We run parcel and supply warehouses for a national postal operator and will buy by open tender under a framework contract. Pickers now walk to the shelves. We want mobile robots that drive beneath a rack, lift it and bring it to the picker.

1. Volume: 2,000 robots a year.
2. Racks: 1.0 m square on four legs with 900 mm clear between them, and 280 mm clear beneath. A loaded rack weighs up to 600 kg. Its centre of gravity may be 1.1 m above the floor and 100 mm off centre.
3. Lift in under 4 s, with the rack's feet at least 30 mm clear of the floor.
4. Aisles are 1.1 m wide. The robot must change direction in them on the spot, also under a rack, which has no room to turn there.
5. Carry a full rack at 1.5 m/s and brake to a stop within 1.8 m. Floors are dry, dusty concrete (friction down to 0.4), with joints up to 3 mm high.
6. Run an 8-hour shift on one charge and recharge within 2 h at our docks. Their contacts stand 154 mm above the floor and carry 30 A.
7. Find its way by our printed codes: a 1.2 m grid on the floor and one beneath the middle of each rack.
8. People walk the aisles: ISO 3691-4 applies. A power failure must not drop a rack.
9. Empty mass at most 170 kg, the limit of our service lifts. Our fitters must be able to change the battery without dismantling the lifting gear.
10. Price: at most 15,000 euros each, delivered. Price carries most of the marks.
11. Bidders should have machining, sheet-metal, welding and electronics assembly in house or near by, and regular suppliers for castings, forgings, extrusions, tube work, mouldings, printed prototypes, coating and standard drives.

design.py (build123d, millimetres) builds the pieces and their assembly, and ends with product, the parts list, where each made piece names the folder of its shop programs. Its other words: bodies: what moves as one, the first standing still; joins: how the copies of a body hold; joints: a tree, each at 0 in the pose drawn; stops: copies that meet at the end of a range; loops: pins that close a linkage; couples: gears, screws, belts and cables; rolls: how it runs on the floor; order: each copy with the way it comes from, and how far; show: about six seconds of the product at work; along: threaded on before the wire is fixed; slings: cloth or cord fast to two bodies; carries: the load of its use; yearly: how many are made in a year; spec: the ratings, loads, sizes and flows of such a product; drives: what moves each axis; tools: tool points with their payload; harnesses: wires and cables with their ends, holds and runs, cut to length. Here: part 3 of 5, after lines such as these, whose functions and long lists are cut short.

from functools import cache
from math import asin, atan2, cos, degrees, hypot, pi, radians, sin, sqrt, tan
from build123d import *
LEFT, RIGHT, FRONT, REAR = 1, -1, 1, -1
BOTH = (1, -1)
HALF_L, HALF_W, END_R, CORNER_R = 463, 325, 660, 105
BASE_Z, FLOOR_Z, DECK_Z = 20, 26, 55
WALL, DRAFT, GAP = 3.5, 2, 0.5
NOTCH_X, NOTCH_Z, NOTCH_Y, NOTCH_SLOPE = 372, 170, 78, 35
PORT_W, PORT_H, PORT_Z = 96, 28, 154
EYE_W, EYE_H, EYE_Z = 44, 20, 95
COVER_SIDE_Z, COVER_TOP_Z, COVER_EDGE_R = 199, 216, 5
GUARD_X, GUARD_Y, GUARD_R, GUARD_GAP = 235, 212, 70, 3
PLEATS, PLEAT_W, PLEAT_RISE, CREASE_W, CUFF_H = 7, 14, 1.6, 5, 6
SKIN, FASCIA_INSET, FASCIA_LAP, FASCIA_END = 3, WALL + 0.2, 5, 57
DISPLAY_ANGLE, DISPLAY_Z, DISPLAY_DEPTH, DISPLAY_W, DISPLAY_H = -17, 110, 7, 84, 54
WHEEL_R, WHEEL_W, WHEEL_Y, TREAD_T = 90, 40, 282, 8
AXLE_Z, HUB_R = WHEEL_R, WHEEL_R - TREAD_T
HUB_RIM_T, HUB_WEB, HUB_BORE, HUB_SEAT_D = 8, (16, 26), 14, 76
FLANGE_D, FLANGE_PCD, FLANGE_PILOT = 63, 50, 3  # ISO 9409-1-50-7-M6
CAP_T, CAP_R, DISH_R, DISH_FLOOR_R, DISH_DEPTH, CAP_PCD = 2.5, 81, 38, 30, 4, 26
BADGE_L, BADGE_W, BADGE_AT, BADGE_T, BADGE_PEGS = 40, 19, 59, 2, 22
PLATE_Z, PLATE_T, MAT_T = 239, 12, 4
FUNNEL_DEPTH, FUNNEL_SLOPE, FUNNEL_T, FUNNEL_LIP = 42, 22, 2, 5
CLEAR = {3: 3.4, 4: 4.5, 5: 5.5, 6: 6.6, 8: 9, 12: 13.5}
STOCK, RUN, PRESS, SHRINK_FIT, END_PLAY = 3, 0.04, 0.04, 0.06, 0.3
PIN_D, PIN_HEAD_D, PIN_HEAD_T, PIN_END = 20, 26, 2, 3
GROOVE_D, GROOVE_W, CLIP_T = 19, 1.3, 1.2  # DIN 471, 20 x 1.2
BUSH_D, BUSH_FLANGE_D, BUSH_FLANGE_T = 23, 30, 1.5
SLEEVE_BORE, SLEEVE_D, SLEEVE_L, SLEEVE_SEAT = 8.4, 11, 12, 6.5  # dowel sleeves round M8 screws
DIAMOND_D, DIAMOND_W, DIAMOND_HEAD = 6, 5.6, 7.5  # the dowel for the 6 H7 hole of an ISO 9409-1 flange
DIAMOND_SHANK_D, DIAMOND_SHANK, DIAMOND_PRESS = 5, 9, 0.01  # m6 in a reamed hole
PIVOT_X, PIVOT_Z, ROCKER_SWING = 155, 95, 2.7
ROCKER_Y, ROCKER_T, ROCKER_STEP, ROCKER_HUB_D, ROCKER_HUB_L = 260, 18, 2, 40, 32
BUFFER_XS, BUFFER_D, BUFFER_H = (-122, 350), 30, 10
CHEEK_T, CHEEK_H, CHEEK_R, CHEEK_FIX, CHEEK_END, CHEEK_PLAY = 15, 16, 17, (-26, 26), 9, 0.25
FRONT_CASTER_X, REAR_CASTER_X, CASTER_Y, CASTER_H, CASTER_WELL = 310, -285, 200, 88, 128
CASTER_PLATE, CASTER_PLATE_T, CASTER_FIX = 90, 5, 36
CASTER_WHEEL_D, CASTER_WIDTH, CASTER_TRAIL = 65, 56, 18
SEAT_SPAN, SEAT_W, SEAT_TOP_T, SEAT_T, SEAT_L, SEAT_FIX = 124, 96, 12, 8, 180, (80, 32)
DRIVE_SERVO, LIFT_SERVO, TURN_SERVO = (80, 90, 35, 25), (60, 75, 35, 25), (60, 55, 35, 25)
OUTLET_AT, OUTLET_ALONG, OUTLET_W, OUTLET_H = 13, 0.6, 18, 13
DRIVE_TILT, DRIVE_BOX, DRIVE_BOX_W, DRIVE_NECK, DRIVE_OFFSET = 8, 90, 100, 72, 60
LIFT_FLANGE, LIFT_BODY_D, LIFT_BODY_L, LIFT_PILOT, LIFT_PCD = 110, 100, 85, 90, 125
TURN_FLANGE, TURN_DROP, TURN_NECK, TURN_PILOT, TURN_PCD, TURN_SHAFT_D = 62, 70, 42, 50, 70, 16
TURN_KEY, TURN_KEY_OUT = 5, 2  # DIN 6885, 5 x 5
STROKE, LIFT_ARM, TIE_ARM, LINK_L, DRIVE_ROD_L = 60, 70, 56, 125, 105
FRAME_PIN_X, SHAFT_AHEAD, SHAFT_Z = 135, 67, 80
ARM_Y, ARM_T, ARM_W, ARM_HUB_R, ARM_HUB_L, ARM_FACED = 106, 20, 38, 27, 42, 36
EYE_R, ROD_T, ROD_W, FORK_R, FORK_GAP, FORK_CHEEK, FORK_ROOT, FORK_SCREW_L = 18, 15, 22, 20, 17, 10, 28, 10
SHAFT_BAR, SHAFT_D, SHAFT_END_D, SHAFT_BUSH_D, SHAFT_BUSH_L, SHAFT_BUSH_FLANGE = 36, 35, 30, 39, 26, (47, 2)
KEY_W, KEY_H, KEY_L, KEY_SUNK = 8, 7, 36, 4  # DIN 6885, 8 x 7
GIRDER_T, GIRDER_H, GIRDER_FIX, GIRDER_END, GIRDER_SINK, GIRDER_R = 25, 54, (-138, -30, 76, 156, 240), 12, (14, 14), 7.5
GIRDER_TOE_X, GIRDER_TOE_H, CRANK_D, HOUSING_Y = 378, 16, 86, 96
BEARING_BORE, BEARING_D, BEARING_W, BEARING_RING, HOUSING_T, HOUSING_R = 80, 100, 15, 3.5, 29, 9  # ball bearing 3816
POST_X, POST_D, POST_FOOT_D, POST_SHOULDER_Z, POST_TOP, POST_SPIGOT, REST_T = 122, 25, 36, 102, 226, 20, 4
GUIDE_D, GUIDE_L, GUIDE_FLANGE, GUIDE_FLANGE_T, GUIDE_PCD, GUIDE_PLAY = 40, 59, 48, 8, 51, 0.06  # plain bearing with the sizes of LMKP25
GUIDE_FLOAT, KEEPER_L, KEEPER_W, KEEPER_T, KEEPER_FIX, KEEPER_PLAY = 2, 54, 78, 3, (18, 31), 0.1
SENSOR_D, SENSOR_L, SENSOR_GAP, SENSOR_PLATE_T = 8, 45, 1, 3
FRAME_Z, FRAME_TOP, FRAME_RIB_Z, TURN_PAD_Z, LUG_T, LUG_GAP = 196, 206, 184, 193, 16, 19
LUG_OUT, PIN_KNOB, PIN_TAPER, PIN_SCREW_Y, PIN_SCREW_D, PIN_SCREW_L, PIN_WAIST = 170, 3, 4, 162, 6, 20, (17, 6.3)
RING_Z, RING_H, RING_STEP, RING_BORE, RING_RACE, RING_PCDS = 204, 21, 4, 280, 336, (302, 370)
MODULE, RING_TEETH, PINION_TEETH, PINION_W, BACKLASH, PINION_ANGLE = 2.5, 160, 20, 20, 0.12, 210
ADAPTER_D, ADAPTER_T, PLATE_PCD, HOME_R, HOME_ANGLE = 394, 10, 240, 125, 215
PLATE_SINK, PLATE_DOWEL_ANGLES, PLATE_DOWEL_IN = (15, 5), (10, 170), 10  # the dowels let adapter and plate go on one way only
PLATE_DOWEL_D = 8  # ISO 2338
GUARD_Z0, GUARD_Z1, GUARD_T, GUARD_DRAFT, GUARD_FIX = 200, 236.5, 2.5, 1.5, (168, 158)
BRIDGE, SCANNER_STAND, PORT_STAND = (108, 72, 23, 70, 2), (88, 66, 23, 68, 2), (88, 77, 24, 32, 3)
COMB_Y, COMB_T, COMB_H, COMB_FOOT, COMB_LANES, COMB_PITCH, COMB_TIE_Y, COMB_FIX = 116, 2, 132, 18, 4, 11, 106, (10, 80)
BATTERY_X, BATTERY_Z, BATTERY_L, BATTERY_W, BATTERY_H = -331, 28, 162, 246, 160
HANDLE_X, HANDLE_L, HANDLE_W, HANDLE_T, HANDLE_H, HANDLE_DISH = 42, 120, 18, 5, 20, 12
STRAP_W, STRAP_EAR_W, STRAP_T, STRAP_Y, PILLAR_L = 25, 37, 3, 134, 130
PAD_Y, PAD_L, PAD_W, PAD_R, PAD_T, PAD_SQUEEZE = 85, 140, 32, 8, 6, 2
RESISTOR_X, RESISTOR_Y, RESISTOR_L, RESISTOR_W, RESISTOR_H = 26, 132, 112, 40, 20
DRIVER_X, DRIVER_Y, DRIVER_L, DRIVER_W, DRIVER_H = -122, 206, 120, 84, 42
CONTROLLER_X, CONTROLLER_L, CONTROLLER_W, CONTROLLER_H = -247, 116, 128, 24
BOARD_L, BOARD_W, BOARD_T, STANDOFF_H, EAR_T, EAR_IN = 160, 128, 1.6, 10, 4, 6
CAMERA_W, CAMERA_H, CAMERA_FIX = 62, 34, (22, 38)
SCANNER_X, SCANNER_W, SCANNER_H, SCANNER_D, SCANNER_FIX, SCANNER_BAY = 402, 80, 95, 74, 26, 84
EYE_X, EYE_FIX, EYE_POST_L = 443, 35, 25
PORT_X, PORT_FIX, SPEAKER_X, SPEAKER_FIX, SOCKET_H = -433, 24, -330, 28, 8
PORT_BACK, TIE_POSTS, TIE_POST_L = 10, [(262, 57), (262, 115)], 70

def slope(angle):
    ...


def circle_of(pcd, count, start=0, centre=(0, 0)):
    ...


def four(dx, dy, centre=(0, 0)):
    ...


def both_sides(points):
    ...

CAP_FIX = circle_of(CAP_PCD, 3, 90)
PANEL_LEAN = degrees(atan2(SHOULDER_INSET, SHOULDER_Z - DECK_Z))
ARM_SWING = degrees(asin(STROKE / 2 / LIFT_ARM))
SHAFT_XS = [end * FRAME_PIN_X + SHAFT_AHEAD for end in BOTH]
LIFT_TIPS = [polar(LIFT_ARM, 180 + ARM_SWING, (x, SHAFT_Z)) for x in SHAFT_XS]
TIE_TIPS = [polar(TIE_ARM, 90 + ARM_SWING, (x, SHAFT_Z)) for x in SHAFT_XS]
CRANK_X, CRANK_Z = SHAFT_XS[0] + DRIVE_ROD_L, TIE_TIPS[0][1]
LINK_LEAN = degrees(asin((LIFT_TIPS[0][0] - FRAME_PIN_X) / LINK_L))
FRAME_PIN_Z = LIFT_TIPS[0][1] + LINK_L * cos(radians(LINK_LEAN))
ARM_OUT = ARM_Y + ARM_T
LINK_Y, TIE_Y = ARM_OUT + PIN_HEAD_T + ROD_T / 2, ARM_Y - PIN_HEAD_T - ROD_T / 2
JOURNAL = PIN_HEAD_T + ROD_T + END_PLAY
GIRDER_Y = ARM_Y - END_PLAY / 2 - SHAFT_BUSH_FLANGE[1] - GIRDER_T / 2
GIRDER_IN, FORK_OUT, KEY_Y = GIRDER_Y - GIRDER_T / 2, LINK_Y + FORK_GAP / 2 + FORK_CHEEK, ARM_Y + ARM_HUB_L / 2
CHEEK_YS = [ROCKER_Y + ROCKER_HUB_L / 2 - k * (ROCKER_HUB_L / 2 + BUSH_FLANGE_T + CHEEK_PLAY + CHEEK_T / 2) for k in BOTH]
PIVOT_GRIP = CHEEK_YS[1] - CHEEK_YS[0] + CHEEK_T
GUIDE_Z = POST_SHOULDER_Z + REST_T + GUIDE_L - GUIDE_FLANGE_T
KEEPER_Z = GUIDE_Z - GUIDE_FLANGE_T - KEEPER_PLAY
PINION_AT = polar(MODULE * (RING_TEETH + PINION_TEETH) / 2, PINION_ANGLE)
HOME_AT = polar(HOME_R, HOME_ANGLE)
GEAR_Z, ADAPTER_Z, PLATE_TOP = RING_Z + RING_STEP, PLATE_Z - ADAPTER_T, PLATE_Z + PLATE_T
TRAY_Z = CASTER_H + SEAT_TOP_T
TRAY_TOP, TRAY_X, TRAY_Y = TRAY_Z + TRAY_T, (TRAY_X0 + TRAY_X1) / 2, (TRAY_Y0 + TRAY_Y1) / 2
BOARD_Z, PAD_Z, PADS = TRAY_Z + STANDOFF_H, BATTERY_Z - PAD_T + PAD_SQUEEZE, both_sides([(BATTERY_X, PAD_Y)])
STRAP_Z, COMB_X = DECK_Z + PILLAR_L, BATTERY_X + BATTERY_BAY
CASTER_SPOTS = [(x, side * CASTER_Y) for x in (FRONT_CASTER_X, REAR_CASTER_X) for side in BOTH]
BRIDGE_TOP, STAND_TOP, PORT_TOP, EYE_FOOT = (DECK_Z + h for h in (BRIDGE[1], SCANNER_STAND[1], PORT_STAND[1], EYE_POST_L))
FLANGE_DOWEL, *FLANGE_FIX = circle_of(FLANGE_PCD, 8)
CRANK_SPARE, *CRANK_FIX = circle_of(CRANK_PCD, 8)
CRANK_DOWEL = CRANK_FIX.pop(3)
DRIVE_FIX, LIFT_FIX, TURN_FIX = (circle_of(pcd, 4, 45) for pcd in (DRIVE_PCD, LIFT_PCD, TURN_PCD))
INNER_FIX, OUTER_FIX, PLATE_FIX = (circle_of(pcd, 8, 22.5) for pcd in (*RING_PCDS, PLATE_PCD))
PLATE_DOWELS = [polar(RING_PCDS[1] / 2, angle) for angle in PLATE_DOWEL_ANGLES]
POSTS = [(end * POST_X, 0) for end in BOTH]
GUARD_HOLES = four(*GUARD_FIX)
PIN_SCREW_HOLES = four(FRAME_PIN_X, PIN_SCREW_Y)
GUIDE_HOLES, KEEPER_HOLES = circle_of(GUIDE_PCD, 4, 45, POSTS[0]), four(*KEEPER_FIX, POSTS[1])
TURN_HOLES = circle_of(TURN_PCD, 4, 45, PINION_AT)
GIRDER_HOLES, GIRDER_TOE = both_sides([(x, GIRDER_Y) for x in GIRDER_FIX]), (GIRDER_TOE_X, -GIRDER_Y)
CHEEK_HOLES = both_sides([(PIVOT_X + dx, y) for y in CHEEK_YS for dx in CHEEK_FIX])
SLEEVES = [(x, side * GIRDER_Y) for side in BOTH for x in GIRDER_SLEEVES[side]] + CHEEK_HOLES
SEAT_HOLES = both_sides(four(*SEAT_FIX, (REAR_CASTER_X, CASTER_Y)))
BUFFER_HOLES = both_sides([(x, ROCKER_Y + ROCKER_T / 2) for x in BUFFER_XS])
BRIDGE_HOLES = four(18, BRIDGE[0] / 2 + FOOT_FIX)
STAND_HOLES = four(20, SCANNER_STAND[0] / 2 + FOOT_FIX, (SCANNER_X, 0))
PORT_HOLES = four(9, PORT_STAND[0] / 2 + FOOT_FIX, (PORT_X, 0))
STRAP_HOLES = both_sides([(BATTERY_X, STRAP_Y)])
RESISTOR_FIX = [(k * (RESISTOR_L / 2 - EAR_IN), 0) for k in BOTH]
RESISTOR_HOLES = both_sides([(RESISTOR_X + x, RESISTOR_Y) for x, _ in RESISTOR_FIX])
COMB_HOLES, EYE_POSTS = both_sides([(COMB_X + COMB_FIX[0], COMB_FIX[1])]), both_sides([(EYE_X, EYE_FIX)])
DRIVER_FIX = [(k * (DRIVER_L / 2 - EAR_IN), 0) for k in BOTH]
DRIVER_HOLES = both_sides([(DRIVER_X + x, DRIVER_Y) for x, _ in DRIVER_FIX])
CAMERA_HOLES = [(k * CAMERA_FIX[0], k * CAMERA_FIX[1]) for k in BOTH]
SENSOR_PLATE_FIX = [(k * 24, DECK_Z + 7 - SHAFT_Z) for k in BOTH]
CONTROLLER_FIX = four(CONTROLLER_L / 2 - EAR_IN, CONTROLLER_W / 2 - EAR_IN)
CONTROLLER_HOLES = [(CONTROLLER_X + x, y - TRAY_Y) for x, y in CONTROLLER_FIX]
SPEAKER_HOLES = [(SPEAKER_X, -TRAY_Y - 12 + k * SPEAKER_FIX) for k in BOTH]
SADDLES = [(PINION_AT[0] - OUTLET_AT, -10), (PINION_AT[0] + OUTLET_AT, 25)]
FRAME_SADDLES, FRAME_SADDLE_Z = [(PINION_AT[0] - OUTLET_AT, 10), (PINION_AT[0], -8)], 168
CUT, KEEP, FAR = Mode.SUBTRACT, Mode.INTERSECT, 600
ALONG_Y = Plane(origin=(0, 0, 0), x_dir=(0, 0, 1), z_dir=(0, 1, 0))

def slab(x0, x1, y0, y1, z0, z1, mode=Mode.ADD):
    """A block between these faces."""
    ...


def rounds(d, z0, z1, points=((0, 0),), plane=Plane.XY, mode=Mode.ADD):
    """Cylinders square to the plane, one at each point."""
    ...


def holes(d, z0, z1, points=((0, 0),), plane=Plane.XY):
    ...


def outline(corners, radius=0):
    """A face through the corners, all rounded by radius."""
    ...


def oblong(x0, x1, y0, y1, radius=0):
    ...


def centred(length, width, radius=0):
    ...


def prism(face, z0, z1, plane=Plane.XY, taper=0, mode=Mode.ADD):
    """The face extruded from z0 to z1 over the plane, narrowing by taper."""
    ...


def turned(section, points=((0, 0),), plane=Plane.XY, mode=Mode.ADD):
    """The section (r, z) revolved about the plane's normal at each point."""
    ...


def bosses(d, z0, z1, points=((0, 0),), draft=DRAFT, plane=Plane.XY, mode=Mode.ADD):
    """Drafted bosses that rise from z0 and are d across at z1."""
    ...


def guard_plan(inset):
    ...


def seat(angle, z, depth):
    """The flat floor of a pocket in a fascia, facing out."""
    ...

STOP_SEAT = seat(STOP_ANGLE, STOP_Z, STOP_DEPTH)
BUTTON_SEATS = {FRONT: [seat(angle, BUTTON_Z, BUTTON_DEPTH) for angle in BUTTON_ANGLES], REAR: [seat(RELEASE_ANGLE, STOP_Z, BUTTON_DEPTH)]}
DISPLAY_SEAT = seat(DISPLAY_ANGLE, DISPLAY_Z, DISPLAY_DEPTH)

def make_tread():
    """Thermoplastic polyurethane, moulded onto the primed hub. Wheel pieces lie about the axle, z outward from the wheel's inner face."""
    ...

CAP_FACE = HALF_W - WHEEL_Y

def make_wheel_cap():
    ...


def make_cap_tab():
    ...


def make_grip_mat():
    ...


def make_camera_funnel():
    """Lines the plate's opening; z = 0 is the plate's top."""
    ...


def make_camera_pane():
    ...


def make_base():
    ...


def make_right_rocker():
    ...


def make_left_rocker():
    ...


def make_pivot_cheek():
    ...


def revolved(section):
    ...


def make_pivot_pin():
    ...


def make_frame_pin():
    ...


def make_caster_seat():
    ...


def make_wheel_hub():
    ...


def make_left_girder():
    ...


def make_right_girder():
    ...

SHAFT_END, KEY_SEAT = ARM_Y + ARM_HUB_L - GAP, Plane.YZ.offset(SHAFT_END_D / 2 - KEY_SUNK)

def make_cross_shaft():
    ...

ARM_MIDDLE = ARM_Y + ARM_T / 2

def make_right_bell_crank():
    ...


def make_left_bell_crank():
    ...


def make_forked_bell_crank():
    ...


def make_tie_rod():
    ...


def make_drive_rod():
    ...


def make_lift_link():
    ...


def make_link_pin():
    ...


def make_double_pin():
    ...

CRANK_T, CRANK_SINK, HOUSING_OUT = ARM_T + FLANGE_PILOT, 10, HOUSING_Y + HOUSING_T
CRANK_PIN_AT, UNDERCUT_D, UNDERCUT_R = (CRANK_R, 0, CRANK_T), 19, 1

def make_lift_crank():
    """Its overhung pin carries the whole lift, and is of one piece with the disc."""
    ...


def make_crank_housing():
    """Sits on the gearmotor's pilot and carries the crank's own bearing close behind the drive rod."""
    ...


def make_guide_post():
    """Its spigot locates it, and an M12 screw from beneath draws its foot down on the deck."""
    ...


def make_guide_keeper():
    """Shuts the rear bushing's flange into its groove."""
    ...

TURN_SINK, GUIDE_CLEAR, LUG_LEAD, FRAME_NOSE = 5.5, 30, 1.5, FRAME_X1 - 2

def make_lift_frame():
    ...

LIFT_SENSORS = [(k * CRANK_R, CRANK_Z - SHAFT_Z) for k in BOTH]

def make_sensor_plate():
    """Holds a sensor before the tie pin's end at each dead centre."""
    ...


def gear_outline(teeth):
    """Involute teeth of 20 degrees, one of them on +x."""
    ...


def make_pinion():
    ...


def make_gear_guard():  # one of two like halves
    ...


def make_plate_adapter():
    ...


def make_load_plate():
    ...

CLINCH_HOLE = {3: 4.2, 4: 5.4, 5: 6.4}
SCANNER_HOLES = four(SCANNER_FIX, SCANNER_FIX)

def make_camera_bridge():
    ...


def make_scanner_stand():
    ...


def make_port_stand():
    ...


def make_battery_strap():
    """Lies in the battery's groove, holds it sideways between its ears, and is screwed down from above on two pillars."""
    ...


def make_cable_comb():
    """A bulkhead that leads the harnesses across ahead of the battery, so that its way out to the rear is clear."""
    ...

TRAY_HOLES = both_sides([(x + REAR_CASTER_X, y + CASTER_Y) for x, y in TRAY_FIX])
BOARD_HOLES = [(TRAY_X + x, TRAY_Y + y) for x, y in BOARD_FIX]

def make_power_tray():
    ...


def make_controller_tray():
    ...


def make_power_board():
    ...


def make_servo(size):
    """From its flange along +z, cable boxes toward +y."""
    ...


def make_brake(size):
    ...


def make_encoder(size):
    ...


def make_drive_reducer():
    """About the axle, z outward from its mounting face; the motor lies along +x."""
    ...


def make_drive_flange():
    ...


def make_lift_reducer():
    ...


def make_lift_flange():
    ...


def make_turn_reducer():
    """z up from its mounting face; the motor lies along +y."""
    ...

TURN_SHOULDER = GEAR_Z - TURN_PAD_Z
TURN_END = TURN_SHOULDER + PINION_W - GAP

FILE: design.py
def make_turn_shaft():
    with BuildPart() as shaft:
        rounds(TURN_SHAFT_D + 8 - RUN, -20, TURN_SHOULDER)
        rounds(TURN_SHAFT_D - 0.02, TURN_SHOULDER, TURN_END)
        chamfer(shaft.edges().group_by(Axis.Z)[-1], 0.5)
        slab(0, TURN_SHAFT_D / 2 + TURN_KEY_OUT, -TURN_KEY / 2, TURN_KEY / 2, TURN_SHOULDER + 1, TURN_END - 1)
        holes(5, TURN_END - 14, TURN_END)
    return shaft.part


def make_bearing_inner():
    with BuildPart() as ring:
        turned(oblong(BEARING_BORE / 2, BEARING_BORE / 2 + BEARING_RING, 0, BEARING_W, 0.6))
        turned(oblong(BEARING_BORE / 2 + 1, BEARING_D / 2 - BEARING_RING - RUN / 2, 1, BEARING_W - 1))
    return ring.part


def make_bearing_outer():
    return revolved(oblong(BEARING_D / 2 - BEARING_RING, (BEARING_D - RUN) / 2, 0, BEARING_W, 0.6))


RING_SINK, BALL_D = 8.5, 10


def make_inner_ring():
    with BuildPart() as ring:
        turned(oblong(RING_BORE / 2, RING_RACE / 2 - 0.05, 0, RING_H))
        with Locations((0, 0, (RING_H + RING_STEP) / 2)):
            Torus(RING_RACE / 2, BALL_D / 2)
        holes(CLEAR[8], 0, RING_H, INNER_FIX)
        holes(14, RING_H - RING_SINK, RING_H, INNER_FIX)
    return ring.part


def make_toothed_ring():
    with BuildPart() as ring:
        prism(Rot(Z=PINION_ANGLE) * gear_outline(RING_TEETH), 0, PINION_W)
        rounds(ADAPTER_D - 4, PINION_W, RING_H)
        holes(RING_RACE + 2, 0, RING_H)
        with Locations((0, 0, (RING_H - RING_STEP) / 2)):
            Torus(RING_RACE / 2, BALL_D / 2 + 0.08, mode=CUT)
        holes(8, 0, RING_H, OUTER_FIX)
        holes(PLATE_DOWEL_D, RING_H - PLATE_DOWEL_IN, RING_H, PLATE_DOWELS)
    return ring.part


RACE_Z = CASTER_H - CASTER_PLATE_T - 8


@cache
def make_caster_plate():
    """Caster pieces stand on the floor under their swivel."""
    with BuildPart() as plate:
        prism(centred(CASTER_PLATE, CASTER_PLATE, 8), CASTER_H - CASTER_PLATE_T, CASTER_H)
        rounds(76, RACE_Z, CASTER_H)
        holes(60, RACE_Z, CASTER_H - CASTER_PLATE_T)
        holes(CLEAR[8], RACE_Z, CASTER_H, four(CASTER_FIX, CASTER_FIX))
    return plate.part


@cache
def make_caster_fork():
    axle = (-CASTER_TRAIL, CASTER_WHEEL_D / 2)
    with BuildPart() as fork:
        rounds(60 - RUN, RACE_Z - 1, CASTER_H - CASTER_PLATE_T)
        rounds(72, RACE_Z - 7, RACE_Z - 1)
        prism(outline([(-32, RACE_Z - 2), (30, RACE_Z - 2), (axle[0] + 12, axle[1] - 14), (axle[0] - 14, axle[1] - 14)], 5), -6, 6, Plane.XZ)
        holes(12, -6, 6, [axle], Plane.XZ)
    return fork.part

@cache
def make_caster_wheels():
    r, out = CASTER_WHEEL_D / 2, CASTER_WIDTH / 2
    half = [(0, out - 1), (9, out - 1), (10, out - 4), (r - 10, out - 4), (r - 8, out), (r - 2, out), (r, out - 2), (r, 9), (r - 2, 7), (10, 7), (10, 6.1), (6 - RUN / 2, 6.1)]
    with BuildPart() as wheels:
        turned(half + [(x, -z) for x, z in half[::-1]], [(-CASTER_TRAIL, r)], Plane.XZ)
    return wheels.part


@cache
def make_bush(bore, outer, length, flange=None):
    """From z = 0 along -z; a flange lies above z = 0."""
    with BuildPart() as bush:
        rounds(outer, -length, 0)
        if flange:
            rounds(flange[0], 0, flange[1])
        holes(bore, -length, FAR)
    return bush.part


@cache
def make_dowel(d, length):
    with BuildPart() as dowel:
        rounds(d, 0, length)
        chamfer(dowel.edges().filter_by(GeomType.CIRCLE), d / 10)
    return dowel.part


@cache
def make_diamond_pin():
    """Its shank, above z = 0, is pressed into hub or crank up to the shoulder. Its head slips into the flange, and is relieved along x, toward the pilot."""
    with BuildPart() as pin:
        rounds(DIAMOND_D - RUN, -DIAMOND_HEAD, 0)
        chamfer(pin.edges().sort_by(Axis.Z)[0], DIAMOND_D / 10)
        prism(outline([p for k in BOTH for p in ((k * DIAMOND_W / 2, 0), (0, k * DIAMOND_W / 2 * slope(60)))]), -DIAMOND_HEAD, 0, mode=KEEP)
        rounds(DIAMOND_SHANK_D + DIAMOND_PRESS, 0, DIAMOND_SHANK)
        chamfer(pin.edges().sort_by(Axis.Z)[-1], DIAMOND_SHANK_D / 10)
    return pin.part


@cache
def make_standoff():
    with BuildPart() as standoff:
        rounds(CLINCH_HOLE[3], 0, STANDOFF_H)
        holes(3, 0, STANDOFF_H)
    return standoff.part


@cache
def make_guide_bushing():
    with BuildPart() as bushing:
        rounds(GUIDE_D - RUN, GUIDE_FLANGE_T - GUIDE_L, GUIDE_FLANGE_T)
        prism(centred(GUIDE_FLANGE, GUIDE_FLANGE, 6), -GUIDE_FLANGE_T, 0)
        holes(POST_D + GUIDE_PLAY, -GUIDE_L, GUIDE_L)
        holes(CLEAR[5], -GUIDE_FLANGE_T, 0, circle_of(GUIDE_PCD, 4, 45))
    return bushing.part


@cache
def make_circlip():
    with BuildPart() as clip:
        rounds(GROOVE_D + 5.2, 0, CLIP_T)
        prism(oblong(GROOVE_D / 2 - 1, GROOVE_D / 2 + 4, -5, 5, 1.5), 0, CLIP_T)
        holes(GROOVE_D, 0, CLIP_T)
        slab(0, PIN_D, -1, 1, 0, CLIP_T, CUT)
        holes(2, 0, CLIP_T, both_sides([(GROOVE_D / 2 + 1.8, 3)]))
    return clip.part


@cache
def make_key():
    with BuildPart() as key:
        with BuildSketch(KEY_SEAT):
            SlotOverall(KEY_L, KEY_W, rotation=90)
        extrude(amount=KEY_H)
    return key.part


@cache
def make_buffer():
    with BuildPart() as buffer:
        rounds(BUFFER_D, 0, BUFFER_H)
        rounds(6, -12, 0)
    return buffer.part


def make_bellows():
    """Coated fabric between the covers and the gear guard; it keeps fingers out of the gap that the lift opens."""
    creases = [(GUARD_GAP + (PLEATS - k) % 2 * PLEAT_W, COVER_TOP_Z + k * PLEAT_RISE) for k in range(PLEATS + 1)]
    cuff = [((GUARD_Z0 - 1 - z) * slope(GUARD_DRAFT), z) for z in (creases[-1][1], creases[-1][1] + CUFF_H)]
    section = outline(creases + cuff + [(1, cuff[1][1]), (1, cuff[0][1] + 1)] + [(out + CREASE_W, z) for out, z in creases[::-1]])
    with BuildPart() as bellows:
        sweep(Plane.XZ * Pos(X=GUARD_X) * section, guard_plan(0).outer_wire())
    return bellows.part


MOUNT_H, MOUNT_Z = 4.5, 147


@cache
def make_tie_mount(side, stud=0):
    """A foot with a bridge for a cable tie; the cable lies along y."""
    with BuildPart() as mount:
        prism(centred(side, side, 2), 0, 1.5)
        prism(centred(side - 6, 8, 1), 0, MOUNT_H)
        slab(-side, side, -2.5, 2.5, 1.5, 3.2, CUT)
        if stud:
            rounds(stud, -2 * stud, 0)
    return mount.part


def hexagon(across):
    return outline(circle_of(across / cos(radians(30)), 6))


@cache
def make_spacer(d, across, length):
    with BuildPart() as spacer:
        prism(hexagon(across), 0, length)
        rounds(d, -2 * d, 0)
        holes(d, length - 14, length)
    return spacer.part


@cache
def make_nut(bore, across, height):
    with BuildPart() as nut:
        prism(hexagon(across), 0, height)
        holes(bore, 0, height)
    return nut.part


# Screws are class 8.8, button and countersunk heads 10.9; all go in with medium threadlocker, or a dry patch next to plastics.
SCREWS = {
    "Seat screw": ("ISO4762", 8, 25),
    "Caster screw": ("ISO4762", 8, 16),
    "Cheek screw": ("ISO4762", 8, 40),
    "Drive screw": ("ISO4762", 8, 35),
    "Wheel screw": ("ISO4762", 6, 20),
    "Cap screw": ("ISO7380", 4, 10),
    "Arch screw": ("ISO7380", 4, 12),
    "Girder screw": ("ISO4762", 8, 60),
    "Girder toe screw": ("ISO4762", 8, 40),
    "Lift drive screw": ("ISO4762", 8, 60),
    "Crank screw": ("ISO4762", 6, 20),
    "Sensor plate screw": ("ISO4762", 4, 12),
    "Post screw": ("ISO10642", 12, 35),
    "Guide screw": ("ISO4762", 5, 20),
    "Keeper screw": ("ISO4762", 5, 16),
    "Ring screw": ("ISO4762", 8, 30),
    "Turn drive screw": ("ISO4762", 5, 16),
    "Pinion screw": ("ISO7380", 5, 12),
    "Guard screw": ("ISO4762", 4, 12),
    "Adapter screw": ("ISO10642", 8, 25),
    "Plate screw": ("ISO7380", 8, 16),
    "Foot screw": ("ISO4762", 5, 12),
    "Tray screw": ("ISO7380", 5, 12),
    "Camera screw": ("ISO4762", 4, 10),
    "Scanner screw": ("ISO4762", 4, 10),
    "Port screw": ("ISO4762", 5, 16),
    "Comb screw": ("ISO4762", 4, 10),
    "Strap screw": ("ISO7380", 6, 12),
    "Driver screw": ("ISO4762", 4, 12),
    "Board screw": ("ISO4762", 3, 8),
    "Controller screw": ("ISO4762", 3, 10),
    "Light screw": ("ISO4762", 3, 12),
    "Rail screw": ("ISO4762", 5, 12),
    "Fascia screw": ("ISO7380", 5, 12),
    "Cover screw": ("ISO7380", 5, 16),
}
HEAD_D, HEX_KEY = {3: 5.5, 4: 7, 5: 8.5, 6: 10, 8: 13, 12: 18}, {3: 2.5, 4: 3, 5: 4, 6: 5, 8: 6, 12: 10}


@cache
def make_screw(name):
    kind, d, length = SCREWS[name]
    r, button_r, small_key = d / 2, (0.95 if d < 6 else 0.875) * d, {4: 2.5, 5: 3, 6: 4, 8: 5, 12: 8}.get(d)
    head, key = {
        "ISO4762": ([(r, 0), (HEAD_D[d] / 2, 0), (HEAD_D[d] / 2, 0.9 * d), (0.45 * HEAD_D[d], d)], HEX_KEY[d]),
        "ISO7380": ([(r, 0), (button_r, 0), (button_r, 0.08 * d), (0.905 * button_r, 0.22 * d), (0.41 * button_r, 0.55 * d)], small_key),
        "ISO10642": ([(r, -0.62 * d), (1.12 * d, 0)], small_key),
    }[kind]
    top = head[-1][1]
    with BuildPart() as screw:
        turned([(0, -length), (r - 0.4, -length), (r, 0.4 - length), *head, (0, top)])
        prism(hexagon(key), top - 0.45 * d, top, mode=CUT)
    return screw.part


@cache
def make_set_screw(d, length):
    with BuildPart() as screw:
        rounds(d, -length, 0)
        chamfer(screw.edges().group_by(Axis.Z)[0], d / 10)
        prism(hexagon(d / 2), -0.65 * d, 0, mode=CUT)
    return screw.part


# ---------------------------------------------------------------- Bought electrics

PLUG_SIZE = {"SB50": (35.5, 16), "XT90": (21, 10), "Mega-Fit 2x3": (18.4, 13), "Mini-Fit 2x3": (13.8, 9.6), "Mini-Fit 2x1": (9.6, 5.4)} | {f"Micro-Fit 2x{n}": (3 * max(n, 2) + 0.9, 6.9) for n in range(1, 12)}
UP, DOWN, AHEAD, ASTERN, TO_LEFT, TO_RIGHT = (0, 0, 1), (0, 0, -1), (1, 0, 0), (-1, 0, 0), (0, 1, 0), (0, -1, 0)


def driver_sockets(side):
    """Sockets by name: the plug, where the socket stands on its unit, and the way it faces."""
    sockets = {
        "supply": ("XT90", (-42, -side * 28, DRIVER_H), UP),
        "resistor": ("Mini-Fit 2x1", (10, -side * 34, DRIVER_H), UP),
        "control": ("Micro-Fit 2x6", (-18, -side * 6, DRIVER_H), UP),
        "wheel motor": ("Mega-Fit 2x3", (36, side * (CASTER_Y - DRIVER_Y) + OUTLET_AT, DRIVER_H), UP),
        "wheel encoder": ("Micro-Fit 2x2", (36, side * (CASTER_Y - DRIVER_Y) - OUTLET_AT, DRIVER_H), UP),
    }
    if side == LEFT:
        return sockets | {"motor": ("Mega-Fit 2x3", (-42, 22, DRIVER_H), UP), "signals": ("Micro-Fit 2x5", (-6, 18, DRIVER_H), UP)}
    return sockets | {"motor": ("Mini-Fit 2x3", (-49, DRIVER_W / 2, 13), TO_LEFT), "signals": ("Micro-Fit 2x4", (-49, DRIVER_W / 2, 30), TO_LEFT)}


BATTERY_SOCKETS = {"power": ("SB50", (40, BATTERY_W / 2, BATTERY_H - 13), TO_LEFT), "data": ("Micro-Fit 2x2", (60, -BATTERY_W / 2, BATTERY_H - 8), TO_RIGHT)}
CONTROLLER_SOCKETS = {
    "board": ("Micro-Fit 2x10", (6, -2, CONTROLLER_H), UP),
    "battery": ("Micro-Fit 2x2", (-24, -2, CONTROLLER_H), UP),
    "speaker": ("Micro-Fit 2x1", (-46, -14, CONTROLLER_H), UP),
    "cameras": ("Micro-Fit 2x4", (-12, -26, CONTROLLER_H), UP),
    "front": ("Micro-Fit 2x11", (-12, -52, CONTROLLER_H), UP),
}
STOP_BACK, BUTTON_BACK, DISPLAY_BACK = 30, 24, 18
STOP_SOCKET, BUTTON_SOCKET = ("Micro-Fit 2x2", (0, 0, -STOP_BACK), DOWN), ("Micro-Fit 2x2", (0, 0, -BUTTON_BACK), DOWN)
SCANNER_SOCKET = ("Micro-Fit 2x5", (10, -SCANNER_W / 2, 24), TO_RIGHT)
EYE_SOCKET = ("Micro-Fit 2x2", (0, -EYE_W / 2 - 6, EYE_Z - EYE_FOOT), TO_RIGHT)


def add_sockets(sockets):
    for plug, at, way in sockets.values():
        (length, width), face = PLUG_SIZE[plug], Plane(origin=at, x_dir=AHEAD, z_dir=way)
        prism(centred(length + 3, width + 3, 1), -1, SOCKET_H, face)
        prism(centred(length + 0.4, width + 0.4), -3, SOCKET_H, face, mode=CUT)
        if plug in ("XT90", "SB50"):
            rounds(5, -3, SOCKET_H - 1, [(k * length / 4, 0) for k in BOTH], face)


def sunk_socket(plug, at, way):
    """A socket that lies flush in a case; its row of pins is level."""
    length, width = PLUG_SIZE[plug]
    prism(centred(length + 0.4, width + 0.4), -SOCKET_H, 0, Plane(origin=at, x_dir=AHEAD, z_dir=way), mode=CUT)


def eared_case(length, width, height, screws):
    """A case on a sole, cut back for its screws."""
    prism(centred(length, width, 3), 0, height)
    for x, y in screws:
        prism(Pos(x, y) * centred(2 * EAR_IN + 2, 2 * EAR_IN + 2, 1), EAR_T, height, mode=CUT)


def make_driver(side):
    with BuildPart() as driver:
        eared_case(DRIVER_L, DRIVER_W, DRIVER_H, DRIVER_FIX)
        holes(CLEAR[4], 0, EAR_T, DRIVER_FIX)
        add_sockets(driver_sockets(side))
    return driver.part


@cache
def make_brake_resistor():
    with BuildPart() as resistor:
        eared_case(RESISTOR_L, RESISTOR_W, RESISTOR_H, RESISTOR_FIX)
        holes(CLEAR[4], 0, EAR_T, RESISTOR_FIX)
    return resistor.part


def make_controller():
    with BuildPart() as controller:
        eared_case(CONTROLLER_L, CONTROLLER_W, CONTROLLER_H, CONTROLLER_FIX)
        holes(CLEAR[3], 0, EAR_T, CONTROLLER_FIX)
        add_sockets(CONTROLLER_SOCKETS)
        bosses(7, CONTROLLER_H, CONTROLLER_H + 48, [(-48, -38)])  # radio aerial
    return controller.part


def make_battery():
    with BuildPart() as battery:
        prism(oblong(-BATTERY_L / 2, BATTERY_L / 2, 0, BATTERY_H, 8), -BATTERY_W / 2, BATTERY_W / 2, Plane.XZ)
        prism(centred(STRAP_W + GAP, BATTERY_W), STRAP_Z - BATTERY_Z, BATTERY_H, mode=CUT)
        for x in (HANDLE_X, -HANDLE_X):
            prism(oblong(-HANDLE_L / 2, HANDLE_L / 2, BATTERY_H - HANDLE_H, BATTERY_H + HANDLE_H, 10), x - HANDLE_W / 2, x + HANDLE_W / 2, Plane.YZ)
            prism(oblong(HANDLE_T - HANDLE_L / 2, HANDLE_L / 2 - HANDLE_T, BATTERY_H - HANDLE_DISH, BATTERY_H + HANDLE_H - HANDLE_T, 5), x - 24, x + 24, Plane.YZ, mode=CUT)
        add_sockets(BATTERY_SOCKETS)
    return battery.part


@cache
def make_battery_pad():
    """EPDM sponge at its free thickness; squeezed by a third, it presses the battery up into its strap."""
    with BuildPart() as pad:
        prism(centred(PAD_L, PAD_W, PAD_R), 0, PAD_T)
    return pad.part


@cache
def make_camera():
    """A code reader with its ring light, looking along +z."""
    with BuildPart() as camera:
        prism(centred(CAMERA_W, CAMERA_W, 8), 0, CAMERA_H)
        for x, y in CAMERA_HOLES:
            prism(Pos(x, 0.85 * y) * centred(12, 24, 4), 0, EAR_T)
        turned([(0, CAMERA_H), (28, CAMERA_H), (28, CAMERA_H + 8), (18, CAMERA_H + 8), (16, CAMERA_H + 4), (13, CAMERA_H + 4), (13, CAMERA_H + 16), (10, CAMERA_H + 16), (9, CAMERA_H + 14), (0, CAMERA_H + 15)])
        holes(CLEAR[4], 0, EAR_T, CAMERA_HOLES)
    return camera.part


SCANNER_BASE_H = NOTCH_Z - WALL - 2 - STAND_TOP


def make_scanner():
    r, top = SCANNER_D / 2, SCANNER_H
    with BuildPart() as scanner:
        prism(centred(SCANNER_W, SCANNER_W, 8), 0, SCANNER_BASE_H)
        turned([(0, SCANNER_BASE_H), (r, SCANNER_BASE_H), (r, top - 30), (r - 3, top - 29), (r - 7, top - 5), (r - 5.5, top - 4), (r - 5.5, top - 2), (r - 7.5, top), (0, top)])
        holes(4, 0, 10, SCANNER_HOLES)
        sunk_socket(*SCANNER_SOCKET)
    return scanner.part


def make_depth_sensor():
    """Looks through the front fascia for what lies below the scanner's plane."""
    with BuildPart() as sensor:
        prism(oblong(-EYE_W / 2 - 6, EYE_W / 2 + 6, 0, 2 * (EYE_Z - EYE_FOOT), 2), -6, 8, Plane.YZ)
        prism(oblong(-6, 8, -EYE_FIX - 5, EYE_FIX + 5, 2), 0, EAR_T)
        holes(11, 7, 8, [(k * 11, EYE_Z - EYE_FOOT) for k in BOTH], Plane.YZ)
        holes(CLEAR[4], 0, EAR_T, both_sides([(0, EYE_FIX)]))
        sunk_socket(*EYE_SOCKET)
    return sensor.part


def make_charge_port():
    """Two power contacts, and two shorter pilot contacts that part first and so switch the charger off."""
    middle = PORT_Z - PORT_TOP
    with BuildPart() as port:
        prism(oblong(-PORT_W / 2 - 4, PORT_W / 2 + 4, 0, middle + PORT_H / 2 + 4, 3), -17, PORT_BACK, Plane.YZ)
        prism(Pos(0, middle) * centred(PORT_W - 4, PORT_H - 2, 6), -17, -7, Plane.YZ, 20, CUT)
        rounds(14, -12, -7, [(k * 24, middle) for k in BOTH], Plane.YZ)
        rounds(5, -11, -7, [(0, middle + k * 4.5) for k in BOTH], Plane.YZ)
        holes(5, 0, 15, both_sides([(0, PORT_FIX)]))
    return port.part


@cache
def make_stop_button():
    """For a 22 mm hole; the panel's face is z = 0."""
    with BuildPart() as button:
        turned([(0, -STOP_BACK), (10, -STOP_BACK), (10, -14), (11, -14), (11, 0), (15, 0), (15, 5), (10, 6), (10, 10), (19, 11), (19, 16), (15, 19), (0, 20)])
        sunk_socket(*STOP_SOCKET)
    return button.part


@cache
def make_lit_button():
    """For a 16 mm hole."""
    with BuildPart() as button:
        turned([(0, -BUTTON_BACK), (7, -BUTTON_BACK), (7, -12), (8, -12), (8, 0), (9.5, 0), (9, 2), (7, 2), (7, 3), (0, 3.5)])
        sunk_socket(*BUTTON_SOCKET)
    return button.part


def make_key_button():
    """For a 16 mm hole; only its key works it, and it springs back."""
    with BuildPart() as button:
        turned([(0, -BUTTON_BACK), (7, -BUTTON_BACK), (7, -12), (8, -12), (8, 0), (9.5, 0), (9, 2), (6, 2), (6, 1.5), (0, 1.5)])
        prism(centred(1.6, 7), -10, 2, mode=CUT)
        sunk_socket(*BUTTON_SOCKET)
    return button.part


def make_display():
    with BuildPart() as display:
        prism(centred(DISPLAY_W + 10, DISPLAY_H + 10, 4), 0, 3)
        prism(centred(DISPLAY_W - 6, DISPLAY_H - 4, 1), 2.5, 3, mode=CUT)
        prism(centred(DISPLAY_W, DISPLAY_H, 2), -DISPLAY_BACK, 0)
    return display.part


def make_speaker():
    with BuildPart() as speaker:
        prism(centred(14, 2 * SPEAKER_FIX + 12, 5), 0, EAR_T)
        turned([(0, 0), (20, 0), (20, 20), (17, 20), (6, 15), (0, 17)])
        holes(CLEAR[3], 0, EAR_T, both_sides([(0, SPEAKER_FIX)]))
    return speaker.part


@cache
def make_sensor():
    """Its face is z = 0, its lead leaves at the far end."""
    with BuildPart() as sensor:
        rounds(SENSOR_D, -SENSOR_L, 0)
    return sensor.part


# ---------------------------------------------------------------- Places

TURNED_ROUND, FLIPPED = Rot(Z=180), Rot(X=180)


def across(side, x, y, z, turn=0):
    """At y from the middle on that side, z pointing outward and y up; turn lifts the front of x."""
    return Location(Plane(origin=(x, side * y, z), x_dir=(-side, 0, 0), z_dir=(0, side, 0))) * Rot(Z=-side * turn)


def upright(x, y, z, turn=0):
    """In the robot's side view: x ahead, y up."""
    return across(RIGHT, x, -y, z, turn)


def on(points, z, place=Location()):
    return [place * Pos(x, y, z) for x, y in points]


def under(points, z, place=Location()):
    return [spot * FLIPPED for spot in on(points, z, place)]


WHEELS = [across(side, 0, WHEEL_Y, AXLE_Z) for side in BOTH]
ARCHES = [across(side, 0, HALF_W, AXLE_Z) for side in BOTH]
DRIVES = [across(side, 0, ROCKER_Y, AXLE_Z, DRIVE_TILT + 180 * (side == LEFT)) for side in BOTH]
DRIVE_SERVOS = [Pos(0, side * (ROCKER_Y - DRIVE_OFFSET), AXLE_Z) * Rot(Y=-DRIVE_TILT) * Location(Plane.YZ.offset(DRIVE_NECK)) for side in BOTH]
CASTERS = on(CASTER_SPOTS, 0)
PIVOT_PINS = [across(side, PIVOT_X, CHEEK_YS[0] - CHEEK_T / 2, PIVOT_Z) for side in BOTH]
PIVOT_BUSHES = [place for side in BOTH for place in (across(side, PIVOT_X, ROCKER_Y, PIVOT_Z) * FLIPPED, across(side, PIVOT_X, ROCKER_Y + ROCKER_HUB_L, PIVOT_Z))]
SHAFT_BUSHES = [across(side, x, GIRDER_Y + GIRDER_T / 2, SHAFT_Z) for x in SHAFT_XS for side in BOTH]
BELL_CRANKS = [upright(x, side * ARM_MIDDLE, SHAFT_Z, ARM_SWING) for x in SHAFT_XS for side in BOTH]
KEYS = [upright(x, side * KEY_Y, SHAFT_Z, ARM_SWING) for x in SHAFT_XS for side in BOTH]
LIFT_DRIVE = upright(CRANK_X, -GIRDER_IN, CRANK_Z)
CRANK = upright(CRANK_X, FLANGE_PILOT - ARM_Y, CRANK_Z, 180)
CRANK_BEARING = upright(CRANK_X, BEARING_W - HOUSING_OUT, CRANK_Z)
LIFT_MOTOR = across(LEFT, CRANK_X, LIFT_BODY_L - GIRDER_IN, CRANK_Z)
TURN_MOTOR = across(LEFT, PINION_AT[0], PINION_AT[1] + TURN_NECK, TURN_PAD_Z - TURN_DROP)
TIE_PINS = [across(side, x, ARM_Y, z) * FLIPPED for x, z in TIE_TIPS for side in BOTH]
DOUBLE_PIN = across(RIGHT, TIE_TIPS[0][0], FORK_OUT, CRANK_Z) * FLIPPED
FORK_SCREW = BELL_CRANKS[1] * Location(ALONG_Y.offset(TIE_ARM + PIN_WAIST[0] / 2 + FORK_SCREW_L))
CRANK_HOUSING = upright(CRANK_X, -HOUSING_Y, CRANK_Z)
LINK_PINS = [across(side, x, ARM_OUT, z) for x, z in LIFT_TIPS for side in BOTH] + [TIE_PINS[0], *TIE_PINS[2:]]
FRAME_PINS = [across(side, end * FRAME_PIN_X, LUG_OUT, FRAME_PIN_Z) * FLIPPED for end in BOTH for side in BOTH]
PIN_SCREWS = on(PIN_SCREW_HOLES, FRAME_PIN_Z + PIN_WAIST[0] / 2 + PIN_SCREW_L)
LINKS = [upright(x, side * (LINK_Y + END_PLAY / 2), z, 90 + LINK_LEAN) for x, z in LIFT_TIPS for side in BOTH]
TIE_RODS = [upright(TIE_TIPS[1][0], side * (TIE_Y - END_PLAY / 2), CRANK_Z) for side in BOTH]
DRIVE_ROD = upright(TIE_TIPS[0][0], -LINK_Y - END_PLAY / 2, CRANK_Z)
ROD_EYES = [place * Pos(x, 0, ROD_T / 2) for rods, length in ((LINKS, LINK_L), (TIE_RODS, 2 * FRAME_PIN_X), ([DRIVE_ROD], DRIVE_ROD_L)) for place in rods for x in (0, length)]
CIRCLIPS = [place * Pos(Z=z) for pins, z in ((LINK_PINS + [CRANK * Pos(*CRANK_PIN_AT), TIE_PINS[1]], JOURNAL), (PIVOT_PINS, PIVOT_GRIP + END_PLAY)) for place in pins]
SENSOR_PLATE = upright(SHAFT_XS[0], SENSOR_PLATE_T - GIRDER_IN, SHAFT_Z)
SENSOR_Y = ARM_Y - JOURNAL - GROOVE_W - PIN_END - SENSOR_GAP
SENSORS = [upright(SHAFT_XS[0] + x, -SENSOR_Y, CRANK_Z) for x, _ in LIFT_SENSORS] + [Pos(*HOME_AT, ADAPTER_Z - SENSOR_GAP)]
PINION = Pos(*PINION_AT, GEAR_Z) * Rot(Z=PINION_ANGLE + 180 / PINION_TEETH)
CAMERAS = [Pos(Z=BRIDGE_TOP), Pos(Z=BRIDGE_TOP - BRIDGE[4]) * FLIPPED]
STOPS = [Location(STOP_SEAT), TURNED_ROUND * Location(STOP_SEAT)]
BUTTONS = [Location(place) for place in BUTTON_SEATS[FRONT]] + [TURNED_ROUND * Location(place) for place in BUTTON_SEATS[REAR]]
DISPLAY = TURNED_ROUND * Location(DISPLAY_SEAT)
DRIVERS = [Pos(DRIVER_X, side * DRIVER_Y, DECK_Z) for side in BOTH]
BATTERY, CONTROLLER = Pos(BATTERY_X, 0, BATTERY_Z), Pos(CONTROLLER_X, -TRAY_Y, BOARD_Z)
SPEAKER = Pos(SPEAKER_X, SPEAKER_HOLES[0][1] - SPEAKER_FIX, BOARD_Z)
RESISTORS = on(both_sides([(RESISTOR_X, RESISTOR_Y)]), DECK_Z)
TIE_MOUNTS = [Location(seat(angle, MOUNT_Z, SKIN + 0.07)) * Rot(X=180 - PANEL_LEAN) * Rot(Z=90) for angle in (-12, -21)]
TIE_MOUNTS += [CONTROLLER * Pos(x, y, CONTROLLER_H) * Rot(Z=turn) for x, y, turn in ((-46, 36, 90), (38, 22, 60))] + [CAMERAS[0] * Pos(CAMERA_W / 2, -12, 22) * Rot(Y=90) * Rot(Z=25)]
TIE_SADDLES = on(SADDLES, DECK_Z) + under(FRAME_SADDLES, FRAME_SADDLE_Z) + on(TIE_POSTS, DECK_Z + TIE_POST_L)
PINION_WASHER = (5.3, 24, 2)

if __name__ == "__main__":
    assembly = Compound(children=[
        Location() * make_base(),  # Base-1
        *[place * make_bush(SLEEVE_BORE, SLEEVE_D, SLEEVE_L) for place in under(SLEEVES, DECK_Z - SLEEVE_SEAT)],  # Dowel sleeve
        *[place * make_caster_seat() for place in CASTERS[2:]],  # Caster seat
        *[place * make_screw("Seat screw") for place in on(SEAT_HOLES, DECK_Z + SEAT_T)],  # Seat screw
        *[place * make_caster_plate() for place in CASTERS],  # Caster plate
        *[place * make_caster_fork() for place in CASTERS],  # Caster fork
        *[place * make_caster_wheels() for place in CASTERS],  # Caster wheels
        *[place * make_screw("Caster screw") for caster in CASTERS for place in under(four(CASTER_FIX, CASTER_FIX), CASTER_H - CASTER_PLATE_T, caster)],  # Caster screw
        Pos(Y=ROCKER_Y) * make_left_rocker(),  # Left rocker-1
        Pos(Y=-ROCKER_Y) * make_right_rocker(),  # Right rocker-1
        *[place * make_bush(PIN_D, BUSH_D, ROD_T, (BUSH_FLANGE_D, BUSH_FLANGE_T)) for place in PIVOT_BUSHES],  # Pivot bush
        *[across(side, PIVOT_X, y, PIVOT_Z) * Rot(Y=180) * make_pivot_cheek() for side in BOTH for y in CHEEK_YS],  # Pivot cheek
        *[place * make_pivot_pin() for place in PIVOT_PINS],  # Pivot pin
        *[place * make_screw("Cheek screw") for place in on(CHEEK_HOLES, DECK_Z + CHEEK_H)],  # Cheek screw
        *[place * make_buffer() for place in on(BUFFER_HOLES, DECK_Z)],  # Buffer
        *[place * make_drive_reducer() for place in DRIVES],  # Drive reducer
        *[place * Pos(Z=ROCKER_Y - WHEEL_Y) * make_drive_flange() for place in WHEELS],  # Drive flange
        *[place * make_servo(DRIVE_SERVO) for place in DRIVE_SERVOS],  # Drive motor
        *[place * make_brake(DRIVE_SERVO) for place in DRIVE_SERVOS],  # Drive brake
        *[place * make_encoder(DRIVE_SERVO) for place in DRIVE_SERVOS],  # Drive encoder
        *[place * make_screw("Drive screw") for drive in DRIVES for place in on(DRIVE_FIX, ROCKER_T, drive)],  # Drive screw
        *[place * make_wheel_hub() for place in WHEELS],  # Wheel hub
        *[place * make_tread() for place in WHEELS],  # Tread
        *[place * make_screw("Wheel screw") for wheel in WHEELS for place in on(FLANGE_FIX, HUB_WEB[1], wheel)],  # Wheel screw
        *[place * make_diamond_pin() for place in [wheel * Pos(*FLANGE_DOWEL, HUB_WEB[0]) for wheel in WHEELS] + [CRANK * Pos(*CRANK_DOWEL, FLANGE_PILOT)]],  # Flange dowel
        *[place * make_wheel_cap() for place in WHEELS],  # Wheel cap
        *[place * Pos(0, -BADGE_AT, CAP_FACE) * make_cap_tab() for place in WHEELS],  # Cap tab

        *[place * make_screw("Cap screw") for wheel in WHEELS for place in on(CAP_FIX, HUB_WEB[1] + CAP_T, wheel)],  # Cap screw
        upright(0, GIRDER_Y, DECK_Z) * make_left_girder(),  # Left girder-1
        upright(0, -GIRDER_Y, DECK_Z) * make_right_girder(),  # Right girder-1
        *[place * make_bush(SHAFT_D, SHAFT_BUSH_D, SHAFT_BUSH_L - SHAFT_BUSH_FLANGE[1], SHAFT_BUSH_FLANGE) for place in SHAFT_BUSHES],  # Shaft bush
        *[place * make_screw("Girder screw") for place in on(GIRDER_HOLES, DECK_Z + GIRDER_H - GIRDER_SINK[1])],  # Girder screw
        Pos(*GIRDER_TOE, DECK_Z + GIRDER_TOE_H) * make_screw("Girder toe screw"),  # Girder toe screw-1
        *[upright(x, 0, SHAFT_Z, ARM_SWING) * make_cross_shaft() for x in SHAFT_XS],  # Cross shaft
        *[place * make_left_bell_crank() for place in BELL_CRANKS[::2]],  # Left bell crank
        BELL_CRANKS[1] * make_forked_bell_crank(),  # Forked bell crank-1
        BELL_CRANKS[3] * make_right_bell_crank(),  # Right bell crank-1
        *[place * make_key() for place in KEYS],  # Key
        *[place * make_link_pin() for place in LINK_PINS],  # Link pin
        DOUBLE_PIN * make_double_pin(),  # Double pin-1
        FORK_SCREW * make_set_screw(PIN_SCREW_D, FORK_SCREW_L),  # Fork screw-1
        TIE_PINS[1] * FLIPPED * make_bush(PIN_D + 0.1, 28, PIN_HEAD_T),  # Thrust washer-1
        *[place * make_lift_link() for place in LINKS],  # Lift link
        *[place * make_tie_rod() for place in TIE_RODS],  # Tie rod
        DRIVE_ROD * make_drive_rod(),  # Drive rod-1
        *[place * make_bush(PIN_D, BUSH_D, ROD_T) for place in ROD_EYES],  # Rod bush
        *[place * make_circlip() for place in CIRCLIPS],  # Circlip
        LIFT_DRIVE * make_lift_reducer(),  # Lift reducer-1
        LIFT_DRIVE * TURNED_ROUND * make_lift_flange(),  # Lift flange-1
        LIFT_MOTOR * make_servo(LIFT_SERVO),  # Lift motor-1
        LIFT_MOTOR * make_brake(LIFT_SERVO),  # Lift brake-1
        LIFT_MOTOR * make_encoder(LIFT_SERVO),  # Lift encoder-1
        CRANK_HOUSING * make_crank_housing(),  # Crank housing-1
        *[place * make_screw("Lift drive screw") for place in on(LIFT_FIX, HOUSING_T, CRANK_HOUSING)],  # Lift drive screw
        CRANK_BEARING * make_bearing_inner(),  # Crank bearing inner ring-1
        CRANK_BEARING * make_bearing_outer(),  # Crank bearing outer ring-1
        CRANK * make_lift_crank(),  # Lift crank-1
        *[place * make_screw("Crank screw") for place in on(CRANK_FIX, CRANK_T - CRANK_SINK, CRANK)],  # Crank screw
        SENSOR_PLATE * make_sensor_plate(),  # Sensor plate-1
        *[place * make_screw("Sensor plate screw") for place in under(SENSOR_PLATE_FIX, 0, SENSOR_PLATE)],  # Sensor plate screw
        *[place * make_sensor() for place in SENSORS],  # Position sensor
        *[place * make_nut(SENSOR_D, 13, 4) for place in under(LIFT_SENSORS, 0, SENSOR_PLATE) + [Pos(*HOME_AT, RING_Z)]],  # Sensor nut
        *[place * make_guide_post() for place in on(POSTS, 0)],  # Guide post
        *[place * make_screw("Post screw") for place in under(POSTS, BASE_Z)],  # Post screw
        *[place * make_bush(POST_D - 1, POST_FOOT_D, REST_T) for place in under(POSTS, POST_SHOULDER_Z)],  # Rest pad
        *[place * make_guide_bushing() for place in on(POSTS, GUIDE_Z)],  # Guide bushing
        *[place * make_screw("Guide screw") for place in under(GUIDE_HOLES, GUIDE_Z - GUIDE_FLANGE_T)],  # Guide screw
        Pos(*POSTS[1], KEEPER_Z - KEEPER_T) * make_guide_keeper(),  # Guide keeper-1
        *[place * make_screw("Keeper screw") for place in under(KEEPER_HOLES, KEEPER_Z - KEEPER_T)],  # Keeper screw
        Location() * make_lift_frame(),  # Lift frame-1
        *[place * make_frame_pin() for place in FRAME_PINS],  # Frame pin
        *[place * make_set_screw(PIN_SCREW_D, PIN_SCREW_L) for place in PIN_SCREWS],  # Pin screw
        Pos(Z=RING_Z) * make_inner_ring(),  # Inner ring-1
        Pos(Z=GEAR_Z) * make_toothed_ring(),  # Toothed ring-1
        *[place * make_screw("Ring screw") for place in on(INNER_FIX, RING_Z + RING_H - RING_SINK)],  # Ring screw
        Pos(*PINION_AT, TURN_PAD_Z) * make_turn_reducer(),  # Turn reducer-1
        PINION * Pos(Z=-TURN_SHOULDER) * make_turn_shaft(),  # Turn shaft-1
        TURN_MOTOR * make_servo(TURN_SERVO),  # Turn motor-1
        TURN_MOTOR * make_brake(TURN_SERVO),  # Turn brake-1
        TURN_MOTOR * make_encoder(TURN_SERVO),  # Turn encoder-1
        *[place * make_screw("Turn drive screw") for place in on(TURN_HOLES, FRAME_TOP - TURN_SINK)],  # Turn drive screw
        PINION * make_pinion(),  # Pinion-1
        PINION * Pos(Z=PINION_W) * FLIPPED * make_bush(*PINION_WASHER),  # Pinion washer-1
        PINION * Pos(Z=PINION_W + PINION_WASHER[2]) * make_screw("Pinion screw"),  # Pinion screw-1
        *[place * make_gear_guard() for place in (Location(), TURNED_ROUND)],  # Gear guard
        *[place * make_screw("Guard screw") for place in on(GUARD_HOLES, FRAME_TOP + GUARD_T)],  # Guard screw
        *[place * make_dowel(PLATE_DOWEL_D, 30) for place in on(PLATE_DOWELS, ADAPTER_Z - PLATE_DOWEL_IN)],  # Plate dowel
        Pos(Z=ADAPTER_Z) * make_plate_adapter(),  # Plate adapter-1
        *[place * make_screw("Adapter screw") for place in on(OUTER_FIX, PLATE_Z)],  # Adapter screw
        Pos(Z=PLATE_Z) * make_load_plate(),  # Load plate-1
        *[place * make_screw("Plate screw") for place in on(PLATE_FIX, PLATE_TOP - PLATE_SINK[1])],  # Plate screw
        Pos(Z=PLATE_TOP) * make_grip_mat(),  # Grip mat-1
        Pos(Z=PLATE_TOP) * make_camera_funnel(),  # Camera funnel-1
        Pos(Z=PLATE_TOP - FUNNEL_DEPTH + FUNNEL_T) * make_camera_pane(),  # Camera pane-1
        Pos(Z=DECK_Z) * make_camera_bridge(),  # Camera bridge-1
        *[place * make_camera() for place in CAMERAS],  # Code camera
        *[place * make_bush(4, CLINCH_HOLE[4], 0.9, (7.9, 2)) for camera in CAMERAS for place in under(CAMERA_HOLES, -BRIDGE[4], camera)],  # Camera nut
        *[place * make_screw("Camera screw") for camera in CAMERAS for place in on(CAMERA_HOLES, EAR_T, camera)],  # Camera screw
        Pos(SCANNER_X, 0, DECK_Z) * make_scanner_stand(),  # Scanner stand-1
        Pos(SCANNER_X, 0, STAND_TOP) * make_scanner(),  # Scanner-1
        *[place * make_spacer(4, 7, EYE_POST_L) for place in on(EYE_POSTS, DECK_Z)],  # Sensor post
        Pos(EYE_X, 0, EYE_FOOT) * make_depth_sensor(),  # Depth sensor-1
        *[place * make_screw("Scanner screw") for place in under(SCANNER_HOLES, STAND_TOP - SCANNER_STAND[4], Pos(X=SCANNER_X)) + on(EYE_POSTS, EYE_FOOT + EAR_T)],  # Scanner screw
        Pos(PORT_X, 0, DECK_Z) * make_port_stand(),  # Port stand-1
        Pos(PORT_X, 0, PORT_TOP) * make_charge_port(),  # Charge port-1
        *[place * make_screw("Port screw") for place in under(both_sides([(PORT_X, PORT_FIX)]), PORT_TOP - PORT_STAND[4])],  # Port screw
        Pos(COMB_X, 0, DECK_Z) * make_cable_comb(),  # Cable comb-1
        *[place * make_screw("Comb screw") for place in on(COMB_HOLES, DECK_Z + COMB_T)],  # Comb screw
        *[place * make_battery_pad() for place in on(PADS, PAD_Z)],  # Battery pad
        BATTERY * make_battery(),  # Battery-1
        *[place * make_spacer(6, 10, PILLAR_L) for place in on(STRAP_HOLES, DECK_Z)],  # Strap pillar
        Pos(BATTERY_X, 0, STRAP_Z) * make_battery_strap(),  # Battery strap-1
        *[place * make_screw("Strap screw") for place in on(STRAP_HOLES, STRAP_Z + STRAP_T)],  # Strap screw
        *[place * make_screw("Foot screw") for place in on(BRIDGE_HOLES + STAND_HOLES, DECK_Z + BRIDGE[4]) + on(PORT_HOLES, DECK_Z + PORT_STAND[4])],  # Foot screw
        DRIVERS[0] * make_driver(LEFT),  # Left driver-1
        DRIVERS[1] * make_driver(RIGHT),  # Right driver-1
        *[place * make_brake_resistor() for place in RESISTORS],  # Brake resistor
        *[place * make_screw("Driver screw") for place in on(DRIVER_HOLES + RESISTOR_HOLES, DECK_Z + EAR_T)],  # Driver screw
        Pos(Z=TRAY_Z) * make_power_tray(),  # Power tray-1
        Pos(Z=TRAY_Z) * make_controller_tray(),  # Controller tray-1
        *[place * make_screw("Tray screw") for place in on(TRAY_HOLES, TRAY_TOP)],  # Tray screw
        *[place * make_standoff() for place in on(BOARD_HOLES + CONTROLLER_HOLES + SPEAKER_HOLES, TRAY_Z)],  # Standoff
        Pos(TRAY_X, TRAY_Y, BOARD_Z) * make_power_board(),  # Power board-1
        *[place * make_screw("Board screw") for place in on(BOARD_HOLES, BOARD_Z + BOARD_T)],  # Board screw
        CONTROLLER * make_controller(),  # Controller-1
        SPEAKER * make_speaker(),  # Speaker-1
        *[place * make_screw("Controller screw") for place in on(CONTROLLER_HOLES + SPEAKER_HOLES, BOARD_Z + EAR_T)],  # Controller screw
